**Kick-off: DIN rail stud terminal block, one pole, 1000 V**

Panel builders need to join two heavy cables on a rail, one block per phase, side by side. Wholesalers will sell it in the middle price range: cost counts, after safety. Plan for 50,000 a year.

**Electrical**
- 309 A with at most 45 K rise; 18 kA for one second, cables cleated.
- 8 kV impulse, pollution degree 3: 8 mm clearance and 14 mm creepage to the rail and the next pole.
- Insulating parts to V-0.

**Cables**
- 150 mm² with crimped lugs for M12: hole 13 mm, palm up to 34 mm wide and 8 mm thick, barrel up to 24 mm.
- Tightening torque 14 to 31 N m. Nothing may turn, and no retightening.
- Pull on one cable: 427 N.

**Rail**
- EN 60715, 35 x 7.5 and 35 x 15, lips 1 and 1.5 mm thick. The 7.5 rail may lie flat on the panel.
- Pressed on by hand. Removed from the front with a flat screwdriver, cables disconnected. End stops are fitted separately.

**Room**
- At most 280 mm along the cables, 50 mm of rail per pole, and 80 mm above the rail's face.
- At most 450 g.

**Use**
- Once wired, a 12 mm finger from the front must not touch live metal. The cable ends may stay open.
- A 4 mm probe must reach each stud without uncovering it.
- The guard opens with one finger, under 20 N, leaves no loose piece in the fitter's hand, and stays open on an upright panel.
- Where sleeves already insulate the lugs, the fitter can shorten the guard by hand.
- Neighbouring poles can be linked by a flat bar up to 25 mm wide.
- There is a place for a circuit marker.

Processes and suppliers are open.

**Design reasoning**

**What the cables ask for**

Two loads shape this block. The first is the spanner. At 31 N m, with a torque coefficient of 0.2, the M12 thread pulls 31 / (0.2 x 0.012) = 12.9 kN. At 14 N m it is 5.8 kN. That force must stay in metal, because plastic under a clamp creeps and the joint then heats. The second is the cable pull, 427 N well above the rail, which tries to tip the block off.

The lug sets the width: a 34 mm palm, 1 mm free each side and two 2 mm walls make 40 mm. Lands 3 mm high on both sides set the pitch in a row at 46 mm.

**The live path**

I take a copper bar 30 x 5 mm, 150 mm² like the cable, so 309 A is 2.1 A/mm². Between studs 58 mm apart it has 0.0175 x 0.058 / 150, about 6.8 micro-ohm, and loses 0.65 W. The two joints probably bring the total to 2.5 W. In a fault, 120 A/mm² for one second heats the full section by roughly 80 K from cold. Beside each hole only 17.5 x 5 mm is left, but there the lug lies on the bar and shares the current.

Tapping the bar for bolts would save the stud heads, but 5 mm holds fewer than three M12 threads. So each stud comes up from below, with an 18 mm square head under the bar and a 12.3 mm square neck in a 12.5 mm square hole. The nut squeezes conical washer, lug, bar and head, and nothing else. Stress in the thread is 12,900 / 84.3 = 153 MPa, easy for tempered C45. The stud stands 30 mm above the bar. An 8 mm palm, the 3.7 mm washer and the 10.8 mm nut use 22.5 of that; the rest is for a link bar.

The bar takes the spanner's torque into the housing. Cheeks 20 x 2.5 mm bear on its edges near both ends. Their centres are 68 mm apart, so they see 31,000 / 68 = 456 N, or 9 MPa. They stop 2.5 mm below the bar's top, where the groove round the break-out panel in the side wall begins.

**A body that closes round the bar**

A one-piece body would need a separate floor or retainer to trap the bar and the rail latches. I split the body lengthwise instead. Bed, head sockets and latch channels then all open toward the joint and mould without undercuts. One half turned 180 degrees is the other, so one tool makes both. A tower in the middle holds the bar down, and the bed's draft grips its edges.

The price is a joint that the spanner tries to open. Each half has six pins, which enter the other half and are hot-staked, so no screws come near the live bar. I estimate 380 N on each of the three pins round a stud. At their thin ends, 3.3 mm across, that is about 45 MPa, close to what conditioned polyamide stands.

The metal weighs about 240 g. A solid pedestal under the bar would add more than 50 g, most of the slack under 450 g, and sink in moulding, so it is cored from the joint and pocketed from outside between 1.4 mm ribs. Where a pocket backs onto a core, the 4 mm wall keeps 1.6 mm.

**Getting on and off a low rail**

The usual fixed hook with one sprung foot needs the block to tilt. My foot reaches 5.5 mm below the rail's face, which leaves 2 mm above the panel on a 7.5 mm rail. Pivoting on one lip, the flat base runs 38 mm beyond it and touches down after 3 degrees. The other side needs about 9 to clear. So both sides get a sprung latch, and the block goes straight on and straight off.

The recess is 35.4 mm wide. Each nose has a ramp and must move back 2.2 mm to pass the lip. Its spring, 0.5 mm wire with ten active coils at 0.92 N/mm, gives 3.2 N at rest and 5.2 N at that point. The nose is stepped for the two lip thicknesses: it reaches 1.1 mm under a 1.5 mm lip and about 1.7 mm under a 1 mm lip.

The cable pulls along the lug's barrel, up to 12 mm above the bar and 48.5 mm above the rail's face: 427 x 48.5 / 34.4 = 602 N on the far nose. Wings on the latch carry this to ledges in both halves. I expect the latch to bear about 620 N in conditioned polyamide, with some denting.

A screwdriver twisted behind a tab in the cable bay's floor draws the latch. Near the end of its 5 mm stroke a finger clicks behind a ridge and parks it. This matters because only one cover opens at a time.

**Covers that stay on the block**

Loose snap-on covers get lost. Hinges at the outer ends would swing the covers into the cables. I hinge two covers on the tower, 12 mm apart, so an open one leans over the other side, at 120 degrees. Pivots turn under rigid hooks, and sprung jaws keep them there. Cams on the pivots pass the jaws at 90 degrees and hold the cover open.

Catches 5 mm wide snap 1.1 mm deep into the side walls, at x = 53, outboard of the break-out panels, so they survive when a panel is snapped out for a link bar. The panels are 29.5 mm wide, edged by grooves half the wall deep and by short slits. The outer shroud hangs on four small webs across a 1 mm slit and breaks off by hand, though the lifting lip goes with it. A 4.8 mm hole over each stud admits the probe. The tower's top has a groove for a marker.

**Making and assembling it**

Housing halves, covers and latches are injection moulded in PA6 V0; 100,000 of each a year pays for the tools. The housing tool needs a top slide for the jaws, the cover tool two side slides for skirts and barbs. The bar is pierced and cropped from strip of its own width, then tin plated. Studs are cold headed, thread rolled, tempered and zinc plated. Springs are coiled from stainless wire. Nuts to ISO 4032 and washers to DIN 6796 are bought.

Studs, washers and nuts go on the bar, and the set slides sideways into one half. The latches follow with springs on their rods. The second half closes over them and the pins are staked. Last, each cover is held a little open and pressed in past its jaws.

**Check against the brief**

- Clearance and creepage to the rail: met by geometry; the stud head is 27.5 mm above the rail's face. Pole to pole: met by geometry. The 0.8 mm seam between side wall and cover is open 31 mm out from the stud. With the blocks wall to wall, palms still 34 mm wide there, pushed against the walls, would be 40 - 36 = 4 mm apart. At the 46 mm pitch of the lands they keep 46 - 36 = 10 mm through air. The lands lie 23 mm below the slits of the break-out panels, and farther from the seam, which makes 10 + 2 x 23 = 56 mm along the surface. Impulse to be tested.
- 309 A, 45 K: to be tested. 18 kA: to be tested; the bar's section suits it.
- V-0: not shown yet; the grade must be rated V-0 down to 0.75 mm, as the side wall keeps 2 - 1.2 = 0.8 mm behind the catches' barbs and slightly less beside the slits of the hinges' jaws.
- Lugs: met, 36 mm between walls.
- 31 N m without turning: not shown, as 45 MPa leaves the pins no sure margin. They must be thicker; by how much has still to be worked out, and then this is to be tested first. No retightening: to be tested through heat cycles; the conical washers are there for it.
- 427 N pull: missed; the estimated margin is only 620 / 602 = 1.03, so the latch must be strengthened first. Which of nose, wings and ledges gives way first, and how much thicker it must be, has still to be worked out, and then tested.
- Both rails, straight on and off: met by geometry, also in a row, where the plain lands slide past the neighbours; locating pegs would catch them. Hand force to be tested. Parked latches must be pushed shut again after refitting.
- Size: met at 241 mm long, 46 mm over the lands, and 81 - 5.5 = 75.5 mm above the rail's face with the covers shut. The wider tower may add at most 280 - 241 = 39 mm of length.
- Mass: met, 393 g as modelled. The wider tower, stronger latches and thicker pins may add at most 450 - 393 = 57 g: to be checked.
- Finger from the front: met. The stud ends 9 mm below the roof's top, and a fingertip sinks less than 1 mm into the probe hole. A link bar is bare in the 6 mm gap between two poles, but there a fingertip sinks less than 2 mm, and the bar lies some 20 mm down. From the open cable ends a finger can reach the bar, which the brief allows.
- Probe, marker: met. Link bar: met. A link of the cable's section needs 150 / 25 = 6 mm, and over an 8 mm palm 30 - 22.5 - 1.3 = 6.2 mm of full thread is left for it; a stud 4 mm shorter would leave about 2 mm.
- No loose piece when opened: met up to the cover's stop; missed for a cover pushed hard beyond it, as its hooks are too weak.
- Shortening by hand: to be tested. With catches 10 mm wide, a whole cover would open at 14 N dry and a shortened one at 14 x 114.5 / 62.9 = 25 N, over the 20 N allowed. At 5 mm they are half as stiff, which gives 25 / 2 = 12.5 N. They also hold less, 5 / 2 = 2.5 N at the lip of a whole conditioned cover: to be tested that it stays shut.
- Opening under 20 N: to be tested; for a whole cover I expect 2.5 N conditioned and 14 / 2 = 7 N dry. Staying open: to be tested, as the cams' margin over the cover's weight is small.
- Cost: not costed.

The weakest spot in use is an open cover pushed too far. The lip has a lever of about 10 to 1 on the hinge, and I expect the hooks to yield from about 13 N there in conditioned polyamide. That comes from keeping both hinges on a narrow tower. A torn-off cover bares live metal, so the tower must widen until the hooks hold well over the 20 N allowed for opening. This adds length and mass. How thick the hooks must be, and how far apart the hinges, has still to be worked out.

Not yet in the model that follows:
- Stronger hooks on a wider tower, stronger latches, and thicker pins: these hold up its release.

design.py (build123d, millimetres) builds the pieces and their assembly, and ends with product, the parts list, where each made piece names the folder of its shop programs. Its other words: bodies: what moves as one, the first standing still; joins: how the copies of a body hold; joints: a tree, each at 0 in the pose drawn; after: joints that move first; holds_by: the pair that keeps a setting, or hand, or load; stops: copies that meet at the end of a range; followers: pushed along until they touch; springs: their two ends; order: each copy with the way it comes from, and how far; show: about six seconds of the product at work; set: formed after fitting; comes_out: pulls right out; limbs: a latch, tab or flap that bends as part of its piece; yearly: how many are made in a year; spec: the ratings, loads, sizes and flows of such a product; turn: leaves its place by turning; tools: tool points with their payload.

FILE: design.py
"""DIN rail stud terminal block, 1000 V, 309 A: two M12 studs on a copper bar, under two hinged covers."""
from functools import cache
from math import cos, radians, sin, tan

from build123d import *


DRAFT, PLAY = 0.5, 0.2
SLACK, CHEEK_PLAY, END_PLAY = 0.3, 0.15, 0.25  # a side: across the joint, beside the bar, at its ends

# Housing: two like halves that meet at y = 0. Points are (x, z) on the right side, which is mirrored.
HALF_W, END, WALL_END, STUD_X = 20, 67.6, 59.6, 29
WALL, WEB, RIB = 2, 4, 1.4  # plain side wall, ribbed side wall, ribs
SOLE, FLOOR, SHOULDER, WALL_TOP = 1.5, 10, 36.5, 72.2
SILL_X, SILL = 49, 11.5  # the floor's flat end lies over the end pin
RAIL_X, RAIL_Z, RAIL_LIP = 17.7, 5.5, 4.5  # foot for the top-hat rails EN 60715, 35 x 7.5 and 35 x 15
NOTCH_Z, LEAD_W, LEAD_H = 6.5, 1.3, 0.7  # the notch at the outer face, and the lead-in at its mouth
POCKET, POCKET_LOW, POCKET_TOP = 2.4, 7.6, 34.3
STRUT_X, UPRIGHT_X, FAN_END, LABEL_X, POST_X = 15.5, 33.5, 41.5, 43, 61.6
TOWER_POCKET, FOOT_WINDOW = (0, 8.3, 38.4, 65.2), (40, 51.5, 1.7, 3.3)  # x from, x to, z from, z to
TOWER_X, TOWER_WAIST, WAIST_Y, TOWER_TOP = 9.6, 7.9, 12, 72
MARKER_W, MARKER_Z, SLOT_X, SLOT_L, NOTCH_L = 4.4, 68.4, (3.9, 6.3), 14, 7
PANEL_W, PANEL_Z, DIP_Z, DIP_FLAT, DIP_W = 29.5, 40, 70, 2.6, 8  # break-out panels
PANEL_EDGES = STUD_X - PANEL_W / 2, STUD_X + PANEL_W / 2
RINGS_Z, RING_W, RING_DEPTH, SLIT, PANEL_SLIT_Z, PANEL_SLIT_L = 56.3, 2, 0.3, 1, 64.5, 7

# Bosses
HOLE_D, BOSS_R = 5, 3.8
HUB, UNDER_BAR, CREST = (0, 16.2), (0, 32.8), (0, 64.2)
TOWER_PIN, WEB_PIN, END_PIN = (4.4, 46.7), (22.7, 15), (END - BOSS_R, 8)
HEAD_IN, HEAD_OUT = [(STUD_X + side * 9.7, 30.4) for side in (-1, 1)]
HEAD_PIN, FOOT_IN, FOOT_OUT = (STUD_X, 26.8), (STUD_X, BOSS_R), (56, BOSS_R)
BLIND = [HUB, UNDER_BAR, FOOT_IN, FOOT_OUT]
SOCKETS = [TOWER_PIN, HEAD_IN, HEAD_PIN, HEAD_OUT, WEB_PIN, END_PIN]
PINS = [(-x, z) for x, z in SOCKETS]
PIN_D, PIN_L, RIVET_D, RIVET_H = 3.5, 12, 4.8, 2.4  # pins, hot-staked in the other half's holes
BLIND_DEPTH, CORE_D, BRACE_Z = 5, 2.5, 29.2
LAND, LAND_D, LAND_H, LAND_BOSS_R = (37.2, 5.5), 3.6, 3, 3.2  # lands keep the neighbours' live parts apart
LAND_BAR = 16, 32, 36, 38  # x from, x to, z from, z to; clear of the round lands when a block is lifted from a row

# Current path
BAR_L, BAR_W, BAR_T, BAR_Z, BAR_HOLE = 88, 30, 5, 37, 12.5  # 150 mm2
THREAD, PITCH, STUD_L, THREAD_FROM = 12, 1.75, 35, 7  # stud M12 for lugs DIN 46234 and 46235
HEAD, HEAD_H, HEAD_R, POINT = 18, 4, 1.5, 1.3
NECK, NECK_L, NECK_R = BAR_HOLE - PLAY, 4.5, 2
BLANK_D = THREAD - 0.65 * PITCH
WASHER_T, WASHER_H, NUT_H = 3, 3.7, 10.8
CHEEK_X, CHEEK_Z = 24, PANEL_Z - SLIT / 2
BAR_TOP, HEAD_FLOOR, PEDESTAL_X = BAR_Z + BAR_T, BAR_Z - HEAD_H - PLAY, BAR_L / 2 + WALL

# Covers
HINGE_X, HINGE_Z = HINGE = 6, 69.5
KNUCKLE_R, KNUCKLE_Y, ARM_END, PIVOT_D, PIVOT_Y, MOUTH_X = 2.8, 17, 20, 2.6, 10.6, 4
EYE_R, EYE_Y, EYE_X = 3.2, 14, HINGE_X + 0.5  # a rigid hook over the root of each pivot
JAW_X, JAW_Y, JAW_Z, JAW_SLIT = HINGE_X + PIVOT_D / 2 + PLAY, (-15.6, -9.7), 55.5, 1.3  # keeps it in the hook
CAM_L, CAM_R = 2.5, 0.5  # passes the jaw's centre and keeps the cover open
SKIN, EAVE, CROWN, SEAM, SHOULDER_R = 1.8, 78, 81, 0.4, 1.4
BROW, BROW_ANGLE, BROW_R = (10.7, 74.4), 42, 10
LEG_X, SLIT_X, SHROUD_END, LIP_END, LIP_R = 60.4, 69.4, 108, 120.5, 16.5
PROBE_D, SIGN_TIP, SIGN_BASE, SIGN_W = 4.8, 42.5, 66, 28
CATCH_X, CATCH_Y, CATCH_Z, CATCH_W, CATCH_T = 53, HALF_W - WALL - PLAY / 2, 63, 5, 1.7  # above the lugs
BARB, BARB_L, BARB_RISE, BARB_LAND, BARB_LEAD = 1.2, 4, 0.6, 0.6, 0.6
OPEN = 120  # the brow leans on the hooks of the other hinge

# Rail latches
LATCH_W, WING_W, WING_T, WING_Z, STROKE = 20, 26.8, 4.5, 2.8, 5
NOSE_X, STEP_X, NOSE_TOP, HEEL_X, BELLY_X = 15.3, 16.3, 4.7, 21.5, 26
LIP_SLOTS = 1.6, 1.1  # for lips 1.5 and 1 thick
LATCH_X, LATCH_BACK, TAIL_END, TAIL_Z, CEILING = RAIL_X + 2.4, 39.5, 54.3, 6.2, 8.4
FINGER_X, FINGER_ROOT, FINGER_Z, FINGER_T = 26.3, LATCH_BACK - WALL, 6.1, 1.2  # detent that holds it open
TOOTH = [(0, 0), (2.4, 0), (1, 1), (0.7, 1)]  # climbs at 35 degrees and holds at 55
TAB_T, TAB_TOP, TAB_LEAN, BLADE = 2.4, 13, 20, 1.4  # a screwdriver is twisted behind the tab
SPRING_D, SPRING_WIRE, SPRING_L, SPRING_FREE, SPRING_Z, ROD_D = 4.4, 0.5, 12.5, 16, 3.8, 2.6
SPRING_SEAT, LEDGE_END = LATCH_BACK + SPRING_L, BELLY_X + STROKE + 1

JOINT = Plane.XZ
FACE = JOINT.offset(HALF_W)
STANDING = (Align.CENTER, Align.CENTER, Align.MIN)


def below_face(depth):
    return FACE.offset(-depth)


def both_sides(points):
    return sorted({(side * x, z) for x, z in points for side in (-1, 1)})


def patch(x0, x1, z0, z1, mode=Mode.ADD):
    """A rectangle between two corners, in the open sketch."""
    add(Pos((x0 + x1) / 2, (z0 + z1) / 2) * Face.make_rect(x1 - x0, z1 - z0), mode=mode)


def rib(start, end, width=RIB, mode=Mode.SUBTRACT):
    """A round-ended strip between two points; it is left standing between the pockets of the open sketch."""
    add(Face(Wire([Edge.make_line(start, end)]).offset_2d(width / 2)), mode=mode)


def leaning(x0, x1):
    """A strip that rises from the latch's tail and leans out past the cable lug, in the open sketch."""
    out = (TAB_TOP - TAIL_Z) * tan(radians(TAB_LEAN))
    add(Face(Wire.make_polygon([(x0, TAIL_Z), (x1, TAIL_Z), (x1 + out, TAB_TOP), (x0 + out, TAB_TOP)])))


def rounded(sketch, radius):
    """The pockets of a sketch with round corners, on both sides."""
    faces = [Face(f.outer_wire().offset_2d(-radius).offset_2d(radius)) for f in sketch.faces() if f.area > 3]
    return faces + [f.mirror(Plane.YZ) for f in faces]


def wall_edge(lift=0):
    """The side wall's top edge from the hinge outward; it dips at each side of the break-out panel."""
    inner, outer = PANEL_EDGES
    flat, ramp = DIP_FLAT / 2, DIP_W / 2
    points = [(HINGE_X + 1.5, HINGE_Z - 2.9), (inner - flat, DIP_Z), (inner + flat, DIP_Z), (inner + ramp, WALL_TOP),
              (outer - ramp, WALL_TOP), (outer - flat, DIP_Z), (outer + flat, DIP_Z), (outer + ramp, WALL_TOP)]
    return [(x, z + lift) for x, z in points]


def side_pockets():
    """Between the rim, the bosses and the fan of ribs on the outer face."""
    with BuildSketch() as pockets:
        patch(0, FAN_END, POCKET_LOW, POCKET_TOP)
        patch(UPRIGHT_X, LABEL_X, 0, FLOOR - 0.4, Mode.SUBTRACT)
        patch(*TOWER_POCKET)
        patch(POST_X, END - SOLE, END_PIN[1], POCKET_TOP)
        patch(RAIL_X + RIB, FOOT_IN[0], SOLE, POCKET_LOW - RIB)
        patch(FOOT_IN[0], LAND[0] - 1, SOLE, LAND[1])
        patch(LAND[0] + 1, FOOT_OUT[0], SOLE, CEILING)
        for start, end in [((0, 0), CREST), (HUB, HEAD_IN), (HUB, WEB_PIN), (WEB_PIN, (STRUT_X, POCKET_LOW)), (WEB_PIN, FOOT_IN),
                           (WEB_PIN, HEAD_PIN), (HEAD_PIN, HEAD_IN), (HEAD_PIN, HEAD_OUT), (FOOT_IN, LAND),
                           ((UPRIGHT_X, LAND[1]), (UPRIGHT_X, HEAD_PIN[1] + 2)), (TOWER_PIN, (TOWER_X, TOWER_PIN[1]))]:
            rib(start, end)
        with Locations(CREST, *SOCKETS, *BLIND):
            Circle(HOLE_D / 2 + SOLE, mode=Mode.SUBTRACT)
        with Locations(LAND):
            Circle(LAND_BOSS_R, mode=Mode.SUBTRACT)
    return rounded(pockets.sketch, 0.5)


def inner_cells():
    """Cores in the pedestal and the tower; their ribs brace the stud pockets"""
    with BuildSketch() as cells:
        Polygon((0, POCKET_LOW), (STRUT_X, POCKET_LOW), (RAIL_X, FLOOR), (0, FLOOR), align=None)
        patch(0, BAR_L / 2, FLOOR, BAR_Z - WALL)
        patch(0, EYE_X - 1.1, TOWER_PIN[1], CREST[1])
        with Locations((STUD_X, BAR_Z)):
            Rectangle(HEAD + 2 * (WALL + SLACK), 2 * (BAR_Z - BRACE_Z), mode=Mode.SUBTRACT)
        for start, end in [((0, 0), CREST), ((0, BRACE_Z), (PEDESTAL_X, BRACE_Z)), (HEAD_PIN, WEB_PIN),
                           (HEAD_PIN, (LATCH_BACK, FLOOR))]:
            rib(start, end, WALL)
        rib(WEB_PIN, (WEB_PIN[0], FLOOR), 3.5)
        with Locations(CREST, *SOCKETS):
            Circle(BOSS_R, mode=Mode.SUBTRACT)
    return rounded(cells.sketch, 1.2)


@cache
def half_body():
    """The housing half with all that opens toward the joint."""
    foot = [(0, RAIL_Z), (RAIL_X, RAIL_Z), (RAIL_X, LEAD_H), (RAIL_X + LEAD_W, 0), (FOOT_OUT[0], 0), (END, END_PIN[1])]
    cells = [JOINT * cell for cell in inner_cells()]
    with BuildPart() as body:
        with BuildSketch(FACE) as outline:  # side wall
            Polygon(*foot, (END, SHOULDER), (WALL_END, SHOULDER), (WALL_END, WALL_TOP), *wall_edge()[::-1],
                    (HINGE_X, MARKER_Z), (0, MARKER_Z), align=None)
            rib(FOOT_OUT, END_PIN, 2 * BOSS_R, Mode.ADD)
            mirror(about=Plane.YZ)
        extrude(amount=-WALL)
        with BuildSketch(below_face(WALL)):  # end posts
            patch(LEG_X, END, END_PIN[1], SHOULDER)
            mirror(about=Plane.YZ)
        extrude(amount=WALL - WEB, taper=DRAFT)
        with BuildSketch(below_face(WALL)):  # foot
            add(outline.sketch_local)
            patch(-END, END, FLOOR, CROWN, Mode.SUBTRACT)
            patch(SILL_X, END, FLOOR, SILL)
            mirror(about=Plane.YZ)
        extrude(amount=HALF_W - WALL, dir=(0, 1, 0), taper=DRAFT)
        with BuildSketch(below_face(WALL)):  # pedestal and tower
            patch(-PEDESTAL_X, PEDESTAL_X, CEILING, CHEEK_Z)
            patch(-CHEEK_X, CHEEK_X, BAR_Z, BAR_TOP, Mode.SUBTRACT)
            patch(-TOWER_X, TOWER_X, FLOOR, TOWER_TOP)
        extrude(amount=HALF_W - WALL, dir=(0, 1, 0), taper=DRAFT)
        with BuildSketch(Plane.XY.offset(BAR_TOP)):  # the tower is waisted to clear the spanner
            with BuildLine():
                ThreePointArc((TOWER_X, -WAIST_Y), (TOWER_WAIST, 0), (TOWER_X, WAIST_Y))
                Line((TOWER_X, WAIST_Y), (TOWER_X, -WAIST_Y))
            make_face()
            mirror(about=Plane.YZ)
        extrude(amount=TOWER_TOP, dir=(0, 0, 1), mode=Mode.SUBTRACT)
        with BuildSketch(FACE):  # flat lands for the faces and edges of the rail's lips
            patch(RAIL_X - RAIL_LIP, RAIL_X + 1, RAIL_Z, NOTCH_Z)
            patch(RAIL_X, RAIL_X + 1, WING_Z, RAIL_Z)
            mirror(about=Plane.YZ)
        extrude(amount=HALF_W, dir=(0, 1, 0))
        with BuildSketch(below_face(WALL)):  # hooks of the hinges
            with Locations(*both_sides([HINGE])):
                Circle(EYE_R)
            patch(-EYE_X - PLAY, EYE_X + PLAY, HINGE_Z, CROWN, Mode.INTERSECT)
        extrude(amount=EYE_Y + WALL - HALF_W)

        def core(depth):
            extrude(amount=depth, dir=(0, -1, 0), taper=DRAFT, mode=Mode.SUBTRACT)

        extrude(cells, HALF_W - WEB, dir=(0, -1, 0), taper=DRAFT, mode=Mode.SUBTRACT)
        with BuildSketch(JOINT):  # the bed's draft wedges the bar; its cheeks take the spanner's torque
            patch(-BAR_L / 2 - END_PLAY, BAR_L / 2 + END_PLAY, BAR_Z - PLAY / 2, BAR_TOP + PLAY / 2)
        core(BAR_W / 2 + CHEEK_PLAY)
        with BuildSketch(JOINT):  # square sockets for the stud heads
            patch(STUD_X - HEAD / 2 - SLACK, STUD_X + HEAD / 2 + SLACK, HEAD_FLOOR, BAR_TOP)
            patch(HEAD_IN[0] + BOSS_R, HEAD_OUT[0] - BOSS_R, HEAD_PIN[1] + BOSS_R, BAR_Z)
            mirror(about=Plane.YZ)
        core(HEAD / 2 + SLACK)
        with BuildSketch(JOINT):  # channels for the latches, with spring seat, ledge and the detent's ridge
            Polygon((LATCH_X, SOLE), (FOOT_OUT[0], SOLE), (TAIL_END + STROKE, 3.2), (TAIL_END + STROKE, CEILING),
                    (LATCH_X, CEILING), align=None)
            patch(SPRING_SEAT, SPRING_SEAT + WALL, 0, TAIL_Z - PLAY / 2, Mode.SUBTRACT)
            patch(RAIL_X, LEDGE_END, 0, WING_Z - PLAY / 2, Mode.SUBTRACT)
            with Locations((FINGER_X + STROKE + TOOTH[-1][0], CEILING)):
                Polygon(*TOOTH, rotation=180, align=None, mode=Mode.SUBTRACT)
            mirror(about=Plane.YZ)
        core(HALF_W - WEB)
        with BuildSketch(JOINT):  # way for the latch's nose, between the ledges that carry its wings
            patch(RAIL_X - 1, LEDGE_END + SLACK, -1, NOSE_TOP + PLAY / 2)
            mirror(about=Plane.YZ)
        core(LATCH_W / 2 + SLACK)
        with BuildSketch(JOINT):  # window for the latch's tab; its end stops the stroke
            leaning(TAIL_END - TAB_T - BLADE, TAIL_END + STROKE)
            mirror(about=Plane.YZ)
        core(WING_W / 2 + SLACK)
        for side in (-1, 1):  # the spring's rod runs through the seat, whose edge leads the spring in
            with Locations((side * (SPRING_SEAT + WALL / 2), 0, SPRING_Z)):
                Cylinder(ROD_D / 2 + SLACK, 2 * WALL, rotation=(0, 90, 0), mode=Mode.SUBTRACT)
            with Locations((side * SPRING_SEAT, 0, SOLE + PLAY / 2)):
                Box(1, 1, TAIL_Z - SOLE, rotation=(0, 0, 45), align=STANDING, mode=Mode.SUBTRACT)
        with BuildSketch(JOINT), Locations(*SOCKETS):  # sockets for the other half's pins
            Circle((PIN_D + PLAY / 2) / 2)
        core(PIN_L + 1)
        with BuildSketch(JOINT):  # marker slots
            patch(*SLOT_X, MARKER_Z - 2, CROWN)
            mirror(about=Plane.YZ)
        core(SLOT_L / 2)
        with BuildSketch(JOINT):  # nail notch for the marker
            patch(-HINGE_X, HINGE_X, TOWER_TOP - 1, CROWN)
        core(NOTCH_L / 2)
        with BuildSketch(below_face(WALL)):  # bosses behind the blind holes
            with Locations(*both_sides(BLIND)):
                Circle(BOSS_R - PLAY)
        extrude(amount=WING_W / 2 + SLACK + WALL - HALF_W, taper=DRAFT)
        for side in (-1, 1):  # recesses for the covers' barbs
            with BuildSketch(Plane.YZ.offset(side * CATCH_X)), Locations((WALL - HALF_W, CATCH_Z)):
                Polygon((0, 0), (-BARB, -BARB_RISE), (-BARB, -BARB_L), (0, -BARB_L - BARB_RISE), align=None)
            extrude(amount=CATCH_W / 2 + 0.5, both=True, mode=Mode.SUBTRACT)
    return body.part


@cache
def half_relief():
    """All that is sunk into the housing half from its outer face."""
    pockets = [FACE * pocket for pocket in side_pockets()]
    behind_heads = [p for p in pockets if p.center().Z > HEAD_PIN[1] and abs(p.center().X) > HEAD_IN[0]]
    with BuildPart() as relief:

        def sink(depth, taper=0):
            extrude(amount=depth, dir=(0, 1, 0), taper=taper)

        extrude(pockets, POCKET, dir=(0, 1, 0), taper=2 * DRAFT)
        extrude(behind_heads, HALF_W - PIN_L, dir=(0, 1, 0), taper=2 * DRAFT)
        for points, size, depth in [(both_sides(BLIND), HOLE_D, BLIND_DEPTH), (SOCKETS + PINS, HOLE_D, HALF_W - PIN_L),
                                    ([CREST, PINS[0]], HOLE_D, HALF_W - WALL), (PINS[1:], CORE_D, HALF_W - WALL)]:
            with BuildSketch(FACE), Locations(*points):
                Circle(size / 2)
            sink(depth, DRAFT)
        with BuildSketch(FACE):  # the rail's lands end behind the rim
            patch(-RAIL_X, RAIL_X, WING_Z, NOTCH_Z)
        sink(POCKET / 2)
        with BuildSketch(below_face(POCKET)):  # windows into the latch channels
            patch(*FOOT_WINDOW)
            mirror(about=Plane.YZ)
        sink(WEB - POCKET)
        with BuildSketch(FACE):  # rings on the break-out panels, and label fields
            with Locations((STUD_X, RINGS_Z)):
                for ring in range(7, 0, -1):
                    Circle(ring * RING_W, mode=Mode.ADD if ring % 2 else Mode.SUBTRACT)
                Rectangle(PANEL_W - 6, PANEL_W - 6, mode=Mode.INTERSECT)
            patch(LABEL_X, WALL_END, FLOOR, POCKET_TOP)
            mirror(about=Plane.YZ)
        sink(RING_DEPTH)
        with BuildSketch(FACE):  # break lines
            for out, mode in [(SLIT / 2, Mode.ADD), (-SLIT / 2, Mode.SUBTRACT)]:
                patch(PANEL_EDGES[0] - out, PANEL_EDGES[1] + out, PANEL_Z - out, DIP_Z, mode)
            mirror(about=Plane.YZ)
        sink(WALL / 2)
        with BuildSketch(FACE), Locations(*both_sides([(x, PANEL_SLIT_Z) for x in PANEL_EDGES])):  # slits
            Rectangle(SLIT, PANEL_SLIT_L)
        sink(WALL)
        with BuildSketch(FACE):  # marker groove; its bevelled edges clear the open cover
            Polygon((0, MARKER_Z), (MARKER_W / 2, MARKER_Z), (MARKER_W / 2, TOWER_TOP - 0.7), (MOUTH_X, TOWER_TOP),
                    (MOUTH_X, TOWER_TOP + 1), (0, TOWER_TOP + 1), align=None)
            mirror(about=Plane.YZ)
        sink(HALF_W, DRAFT)
        with BuildSketch(FACE):  # room for the covers' knuckles
            Polygon((0, MARKER_Z), (HINGE_X, MARKER_Z), *wall_edge()[:2], (TOWER_X, TOWER_TOP + 1), (0, TOWER_TOP + 1), align=None)
            with Locations(HINGE):
                Circle(EYE_R)
            mirror(about=Plane.YZ)
        sink(HALF_W - KNUCKLE_Y + PLAY)
        with BuildSketch(FACE), Locations(*both_sides([HINGE])):  # seats for the pivots
            Circle((PIVOT_D + PLAY) / 2)
        sink(HALF_W - EYE_Y + 1)
    return relief.part


@cache
def jaw_slits():
    """Slits from the tower's top, which free the spring jaws of the hinges and make room for the cams."""
    with BuildPart() as slits:
        with BuildSketch(Plane.XY.offset(TOWER_TOP + 1)):
            patch(EYE_X, TOWER_X + 1, JAW_Y[0] - JAW_SLIT, JAW_Y[1] + JAW_SLIT)
            patch(MOUTH_X, JAW_X, -EYE_Y, 2 * PLAY - PIVOT_Y)
            patch(JAW_X, TOWER_X + 1, *JAW_Y, Mode.SUBTRACT)
            mirror(about=Plane.YZ)
        extrude(amount=TOWER_TOP + 1 - JAW_Z, dir=(0, 0, -1), taper=DRAFT)
    return slits.part


@cache
def half_pins(stub=0):
    """What stands out: the lands, and on the left side the pins with their heads, or with the stub that makes these."""
    with BuildPart() as pins:
        with BuildSketch(FACE):
            with Locations(LAND):
                Circle(LAND_D / 2)
            patch(*LAND_BAR)
            mirror(about=Plane.YZ)
        extrude(amount=LAND_H)
        with BuildSketch(JOINT), Locations(*PINS):
            Circle(PIN_D / 2)
        extrude(amount=-PIN_L - stub, taper=DRAFT)
        if not stub:
            with BuildSketch(JOINT.offset(-PIN_L)), Locations(*PINS):
                Circle(RIVET_D / 2)
            extrude(amount=-RIVET_H)
        rims = pins.edges().group_by(Axis.Y)
        chamfer(rims[0] + rims[-1], 0.4)
    return pins.part


def make_housing_half(stub=0):
    body, relief, slits, pins = half_body(), half_relief(), jaw_slits(), half_pins(stub)
    with BuildPart() as half:
        add(body)
        add(relief, mode=Mode.SUBTRACT)
        add(slits, mode=Mode.SUBTRACT)
        add(pins)
    return half.part


def tunnel(inset, length):
    """The cover's section, a crowned roof on two skirts; the inside has draft."""
    width, low = HALF_W - inset, SHOULDER - inset
    foot = width + (EAVE - low) * tan(radians(DRAFT)) * bool(inset)
    with BuildPart() as body:
        with BuildSketch(Plane.YZ):
            with BuildLine():
                Polyline((-width, EAVE - 0.7 * inset), (-foot, low), (foot, low), (width, EAVE - 0.7 * inset))
                ThreePointArc((width, EAVE - 0.7 * inset), (0, CROWN - inset), (-width, EAVE - 0.7 * inset))
            make_face()
        extrude(amount=length, dir=(1, 0, 0))
    return body.part


def hood(inset):
    """The tunnel with its brow, which slopes down to the hinge, and round shoulders."""
    slope = Plane((BROW[0], 0, BROW[1]), z_dir=(-sin(radians(BROW_ANGLE)), 0, cos(radians(BROW_ANGLE))))
    section = tunnel(inset, LIP_END + 1)
    with BuildPart() as body:
        add(section)
        split(bisect_by=slope.offset(-inset), keep=Keep.BOTTOM)
        fillet(body.edges().filter_by(GeomType.ELLIPSE), BROW_R - inset)
        fillet([e for e in body.edges() if abs(e.center().Y) > KNUCKLE_Y and e.center().Z > CATCH_Z], 0.5 if inset else SHOULDER_R)
    return body.part


def make_cover():
    outside, inside, under_sign = hood(0), hood(SKIN), Pos(0, 0, -RING_DEPTH) * tunnel(0, SLIT_X)
    with BuildPart() as room:  # open toward the tower, between two thick arms
        add(inside)
        with BuildSketch():
            patch(0, ARM_END, KNUCKLE_Y, HALF_W)
            mirror(about=Plane.XZ)
        extrude(amount=CROWN, dir=(0, 0, 1), mode=Mode.SUBTRACT)
        Box(2 * BROW[0], 2 * KNUCKLE_Y, CROWN, align=STANDING)
    with BuildPart() as sign:  # sunk triangular field on the roof
        with BuildSketch(Plane.XY.offset(EAVE)):
            Polygon((SIGN_TIP, 0), (SIGN_BASE, -SIGN_W / 2), (SIGN_BASE, SIGN_W / 2), align=None)
        extrude(amount=5)
        add(under_sign, mode=Mode.SUBTRACT)
    with BuildPart() as cover:
        add(outside)
        add([room.part, sign.part], mode=Mode.SUBTRACT)
        with BuildSketch(JOINT) as skirt:  # the skirts follow the housing's walls
            Polygon(*wall_edge(SEAM), (LEG_X, WALL_TOP + SEAM), (LEG_X, SHOULDER), (SLIT_X - 1.8, SHOULDER),
                    (SLIT_X, SHOULDER + 1.6), (SLIT_X + 1.8, SHOULDER), (SHROUD_END, SHOULDER), (SHROUD_END, EAVE - SKIN),
                    (LIP_END + 1, EAVE - SKIN), (LIP_END + 1, CROWN + 1), (HINGE_X, CROWN + 1), HINGE, align=None)
            fillet(skirt.vertices().group_by(Axis.Y)[0].sort_by(Axis.X)[-1], 2.5)
        extrude(amount=HALF_W + 1, both=True, mode=Mode.INTERSECT)
        with BuildSketch() as plan:  # lifting lip
            patch(0, SHROUD_END, -HALF_W - 1, HALF_W + 1)
            with Locations((LIP_END - LIP_R, 0)):
                Circle(LIP_R)
            fillet(plan.vertices().filter_by_position(Axis.Y, -LIP_R, LIP_R).group_by(Axis.X)[0], 2)
        extrude(amount=CROWN + 1, mode=Mode.INTERSECT)
        with BuildSketch(Plane.YZ.offset(SLIT_X)):  # the shroud breaks off at a slit, which four webs bridge
            patch(-HALF_W, HALF_W, SHOULDER + 3.4, EAVE - 2)
            patch(SKIN + PLAY - HALF_W, HALF_W - SKIN - PLAY, EAVE - 2, CROWN + 1)
        extrude(amount=SLIT / 2, both=True, mode=Mode.SUBTRACT)
        with Locations((STUD_X, 0, CROWN)):  # for a 4 mm test probe
            Hole(PROBE_D / 2)
        for side in (-1, 1):
            plane, inward = JOINT.offset(side * HALF_W), (0, side, 0)
            with BuildSketch(plane), Locations(HINGE):  # knuckle
                Circle(KNUCKLE_R)
            extrude(amount=HALF_W - KNUCKLE_Y, dir=inward)
            with BuildSketch(plane), Locations(HINGE):  # pivot
                Circle(PIVOT_D / 2)
            extrude(amount=HALF_W - PIVOT_Y, dir=inward)
            with BuildSketch(JOINT.offset(side * (EYE_Y - 2 * PLAY))), Locations(HINGE):  # cam
                Polygon((-CAM_R, -CAM_L), (CAM_R, -CAM_L), (PIVOT_D / 2, 0), (-PIVOT_D / 2, 0), align=None)
                with Locations((0, -CAM_L)):
                    Circle(CAM_R)
            extrude(amount=EYE_Y - 2 * PLAY - PIVOT_Y, dir=inward)
        with BuildSketch(Plane.YZ.offset(CATCH_X)):  # catches
            Polygon((CATCH_Y - CATCH_T, EAVE), (CATCH_Y - CATCH_T + 0.3, CATCH_Z - BARB_L),
                    (CATCH_Y - BARB_LEAD, CATCH_Z - BARB_L), (CATCH_Y + BARB, CATCH_Z - BARB_RISE - BARB_LAND),
                    (CATCH_Y + BARB, CATCH_Z - BARB_RISE), (CATCH_Y, CATCH_Z),
                    (CATCH_Y, WALL_TOP + SEAM), (HALF_W - 1, WALL_TOP + SEAM), (HALF_W - 1, EAVE), align=None)
            mirror(about=Plane.YZ)
        extrude(amount=CATCH_W / 2, both=True)
    return cover.part


def make_rail_latch():
    """A slide with a ramped, stepped nose for the rail's lip, a detent finger and a tab for a screwdriver"""
    foot, low, top = PLAY / 2, SOLE + PLAY / 2, CEILING - PLAY / 2
    thick_lip, thin_lip = (RAIL_Z - slot for slot in LIP_SLOTS)
    with BuildPart() as latch:
        with BuildSketch(JOINT):  # nose and belly; the upper step is a wedge
            Polygon((NOSE_X, thick_lip), (NOSE_X, thick_lip - 0.4), (RAIL_X, LEAD_H), (RAIL_X + LEAD_W, foot), (HEEL_X, foot),
                    (BELLY_X, low), (LATCH_BACK, low), (LATCH_BACK, NOSE_TOP), (RAIL_X, NOSE_TOP), (STEP_X + 0.3, thin_lip),
                    (STEP_X, thick_lip), align=None)
        extrude(amount=LATCH_W / 2, both=True, taper=DRAFT)
        with BuildSketch(JOINT):  # wings, which lead a pull on the nose into the side walls; finger, tail and tab
            patch(LATCH_X, LATCH_BACK, WING_Z, top)
            patch(LATCH_X + WING_T, FINGER_ROOT, NOSE_TOP, top, Mode.SUBTRACT)
            patch(FINGER_X, FINGER_ROOT, FINGER_Z, FINGER_Z + FINGER_T)
            with Locations((FINGER_X, FINGER_Z + FINGER_T)):
                Polygon(*TOOTH, align=None)
            patch(LATCH_BACK, TAIL_END, TAIL_Z, top)
            leaning(TAIL_END - TAB_T, TAIL_END)
        extrude(amount=WING_W / 2, both=True, taper=DRAFT)
        with BuildSketch(Plane.YZ.offset(LATCH_BACK - 1)), Locations((0, SPRING_Z)):  # rod through the whole spring
            Circle(ROD_D / 2)
        extrude(amount=SPRING_L + 2, taper=DRAFT)
    return latch.part


def make_latch_spring():
    with BuildPart() as spring:
        Cylinder(SPRING_D / 2, SPRING_L, align=STANDING)
        Hole(SPRING_D / 2 - SPRING_WIRE)
    return spring.part


def make_current_bar():
    with BuildPart() as bar:
        with BuildSketch():
            Rectangle(BAR_L, BAR_W)
            with GridLocations(2 * STUD_X, 0, 2, 1):
                RectangleRounded(BAR_HOLE, BAR_HOLE, NECK_R, mode=Mode.SUBTRACT)
        extrude(amount=BAR_T)
    return bar.part


def make_stud():
    """A square head in its socket, and a square neck that keys the stud to the bar"""
    with BuildPart() as stud:
        with BuildSketch():
            RectangleRounded(HEAD, HEAD, HEAD_R)
        extrude(amount=-HEAD_H)
        with BuildSketch():
            RectangleRounded(NECK, NECK, NECK_R)
        extrude(amount=NECK_L)
        with BuildSketch(Plane.XZ):
            Polygon((0, 0), (BLANK_D / 2, 0), (BLANK_D / 2, THREAD_FROM), (THREAD / 2, THREAD_FROM),
                    (THREAD / 2, STUD_L - POINT), (THREAD / 2 - POINT, STUD_L), (0, STUD_L), align=None)
        revolve(axis=Axis.Z)
    return stud.part


def make_spring_washer():
    bore, rim = 13 / 2, 29 / 2
    with BuildPart() as washer:  # conical, DIN 6796, M12, pressed down from 3.95 high
        with BuildSketch(Plane.XZ):
            Polygon((bore, WASHER_H - WASHER_T), (rim - 1, 0), (rim, 0), (rim, WASHER_T), (bore + 1, WASHER_H),
                    (bore, WASHER_H), align=None)
        revolve(axis=Axis.Z)
    return washer.part


def make_nut():
    with BuildPart() as nut:  # ISO 4032, M12
        Cylinder(11, NUT_H, align=STANDING)
        chamfer(nut.edges().filter_by(GeomType.CIRCLE), 1.9)
        with BuildSketch():
            RegularPolygon(18 / 2, 6, major_radius=False)
        extrude(amount=NUT_H, mode=Mode.INTERSECT)
        Hole(THREAD / 2)
    return nut.part


if __name__ == "__main__":
    half, cover, latch, spring = make_housing_half(), make_cover(), make_rail_latch(), make_latch_spring()
    bar, stud, washer, nut = make_current_bar(), make_stud(), make_spring_washer(), make_nut()
    turns = [Rot(0, 0, 0), Rot(0, 0, 180)]
    assembly = Compound(children=[
        *[turn * half for turn in turns],  # Housing half
        *[turn * cover for turn in turns],  # Cover
        *[turn * latch for turn in turns],  # Rail latch
        *[turn * Location((LATCH_BACK, 0, SPRING_Z), (0, 90, 0)) * spring for turn in turns],  # Latch spring
        Pos(0, 0, BAR_Z) * bar,  # Current bar-1
        *[turn * Pos(STUD_X, 0, BAR_Z) * stud for turn in turns],  # Stud
        *[turn * Pos(STUD_X, 0, BAR_TOP) * washer for turn in turns],  # Spring washer
        *[turn * Pos(STUD_X, 0, BAR_TOP + WASHER_H) * nut for turn in turns],  # Nut
    ])

ENDS = [(1, 1), (2, -1)]  # copy number, and its side along x
POLYAMIDE = {"material": "PA6 V0", "finish": "#989c9c plastic"}
product = {
    "name": "DIN rail stud terminal block",
    "yearly": 50000,
    "pieces": {
        "Housing half": {"folder": "housing_half", "set": True, **POLYAMIDE},
        "Cover": {"folder": "cover", **POLYAMIDE},
        "Rail latch": {"folder": "rail_latch", **POLYAMIDE},
        "Latch spring": {"folder": "latch_spring", "material": "stainless steel 304", "finish": "stainless steel"},
        "Current bar": {"folder": "current_bar", "material": "copper ETP", "finish": "tin"},
        "Stud": {"folder": "stud", "material": "steel C45", "finish": "zinc steel",
                 "threads": [{"male": True, "d": THREAD, "pitch": PITCH, "from": [0, 0, THREAD_FROM], "to": [0, 0, STUD_L]}]},
        "Spring washer": {"bought": "conical spring washer M12, DIN 6796, 13 x 29 x 3", "material": "spring steel",
                          "finish": "zinc steel", "grams": 12},
        "Nut": {"bought": "ISO4032 M12"},
    },
    "bodies": {"base": ["Housing half-1", "Housing half-2"],
               **{f"{body} {n}": [f"{piece}-{n}"] for n, _ in ENDS
                  for body, piece in [("cover", "Cover"), ("latch", "Rail latch"), ("nut", "Nut")]}},
    "joins": [["Housing half-1", "Housing half-2", "stake"],  # six pins of each half
              # The pivots snap into their seats and stay free to turn
              *[[f"Cover-{n}", f"Housing half-{k}", "snap"] for n, _ in ENDS for k, _ in ENDS]],
    "limbs": [limb for n, s in ENDS for k, t in ENDS for limb in [
        {"name": f"catch {n} {k}", "of": f"Cover-{n}", "axis": [t, 0, 0], "range": [0, 7],
         "at": [s * CATCH_X, -t * (CATCH_Y - CATCH_T / 2), WALL_TOP],
         "box": [[CATCH_X - 5.2, -s * t * CATCH_Y - 2, CATCH_Z - BARB_L - 1], [CATCH_X + 5.2, -s * t * CATCH_Y + 2, WALL_TOP]]},
        {"name": f"jaw {n} {k}", "of": f"Housing half-{k}", "axis": [0, s, 0], "range": [0, 6.8],
         "at": [s * (JAW_X + TOWER_X) / 2, t * sum(JAW_Y) / 2, JAW_Z + PLAY],
         "box": [[s * t * (JAW_X + 1) - 1.5, JAW_Y[0] - 0.5, JAW_Z + PLAY], [s * t * (JAW_X + 1) + 1.5, JAW_Y[1] + 0.5, CROWN]]}]] + [
        {"name": f"finger {n}", "of": f"Rail latch-{n}", "axis": [0, -s, 0], "range": [0, 5.5],
         "at": [s * FINGER_ROOT, 0, FINGER_Z + FINGER_T / 2],
         "box": [[FINGER_X - 0.5, -HALF_W, FINGER_Z - 0.5], [FINGER_ROOT - PLAY, HALF_W, CEILING]]} for n, s in ENDS],
    "followers": [{"joint": f"{limb} {n} {k}", "between": [f"{limb} {n} {k}", other], "toward": -1}
                  for n, _ in ENDS for k, _ in ENDS for limb, other in [("catch", f"Housing half-{k}"), ("jaw", f"Cover-{n}")]] + [
                  {"joint": f"finger {n}", "between": [f"finger {n}", "Housing half-1"], "toward": -1} for n, _ in ENDS],
    "joints": [joint for n, s in ENDS for joint in [
        # One cover opens at a time; barbs hold it shut and cams hold it open, on both halves
        {"name": f"lift {n}", "type": "hinge", "on": "base", "moves": f"cover {n}", "at": [s * HINGE_X, 0, HINGE_Z],
         "axis": [0, -s, 0], "range": [0, OPEN], "holds_by": [f"Cover-{n}", "Housing half-1"]},
        {"name": f"release {n}", "type": "slide", "on": "base", "moves": f"latch {n}", "at": [s * LATCH_BACK, 0, SPRING_Z],
         "axis": [s, 0, 0], "range": [0, STROKE], "holds_by": [f"Rail latch-{n}", "Housing half-1"]},
        {"name": f"undo {n}", "type": "screw", "on": "base", "moves": f"nut {n}", "at": [s * STUD_X, 0, BAR_TOP],
         "axis": [0, 0, 1], "pitch": PITCH, "range": [0, 16 * 360], "comes_out": True, "after": {f"lift {n}": OPEN}}]],
    # Each stop bears on both halves
    "stops": [{"joint": f"{joint} {n}", "at": at, "between": [f"{piece}-{n}", "Housing half-1"]} for n, _ in ENDS
              for joint, piece, end in [("lift", "Cover", OPEN), ("release", "Rail latch", STROKE)] for at in (0, end)],
    "springs": [{"copy": f"Latch spring-{n}", "from": ["base", [s * SPRING_SEAT, 0, SPRING_Z]],
                 "to": [f"latch {n}", [s * LATCH_BACK, 0, SPRING_Z]]} for n, s in ENDS],
    "order": [
        {"put": ["Housing half-2"]},
        # The nuts are screwed down; for wiring, the washers come off with them
        {"group": "bar", "steps": [
            {"put": ["Current bar-1"]}, {"put": ["Stud-1", "Stud-2"], "from": [0, 0, -1], "travel": 40},
            *[{"put": [f"{piece}-1", f"{piece}-2"], "from": [0, 0, 1], "travel": 35} for piece in ("Spring washer", "Nut")]]},
        {"put": ["@bar"], "from": [0, -1, 0], "travel": 40},
        *[step for n, s in ENDS for step in [
            {"group": f"sprung latch {n}", "steps": [{"put": [f"Rail latch-{n}"]},
                                                     {"put": [f"Latch spring-{n}"], "from": [s, 0, 0], "travel": 35}]},
            {"put": [f"@sprung latch {n}"], "from": [0, -1, 0], "travel": 30}]],
        {"put": ["Housing half-1"], "from": [0, -1, 0], "travel": 30},
        # Held a little open, each cover wedges its jaws aside and snaps in under the hooks
        *[{"put": [f"Cover-{n}"], "turn": {"at": [s * HINGE_X, 0, HINGE_Z], "axis": [0, -s, 0], "angle": 15},
           "path": [[s * 0.7, 0, 0], [s * 0.8, 0, 0.45], [s * 0.35, 0, 0.65], [0, 0, 40]]} for n, s in ENDS],
    ],
    "show": [{"move": {"release 1": STROKE, "release 2": STROKE}, "seconds": 0.4},
             {"move": {"release 1": 0, "release 2": 0}, "seconds": 0.3},
             *[{"move": {f"{joint} {n}": to}, "seconds": 0.8} for n, _ in ENDS
               for joint, to in [("lift", OPEN), ("undo", 4 * 360), ("undo", 0), ("lift", 0)]]],
    "spec": {"volts": 1000, "amps": 309, "hz": 50, "ka": 18, "bil_kv": 8, "watts_lost": 2.5, "grams": 393,
             "size": [2 * LIP_END, 2 * (HALF_W + LAND_H), CROWN],
             "mates": [["Housing half-1", "DIN foot", [0, 0, RAIL_Z], [0, 0, -1]], *[[f"Stud-{n}", "stud M12"] for n, _ in ENDS]],
             # Each latch is drawn until it clicks and stays open; then the block lifts straight off the rail
             "swap": {"pull": [0, 0, 1], "grip": "Housing half-1", "release": ["release 1", "release 2"],
                      "live": False, "tools": True},
             "loads": [{"joint": "undo 1", "newton_metres": 31},  # tightening torque
                       {"on": "Stud-1", "newtons": 427, "way": [1, 0, 0], "at": [STUD_X, 0, BAR_TOP]}]},  # pull on a 150 mm2 cable
}
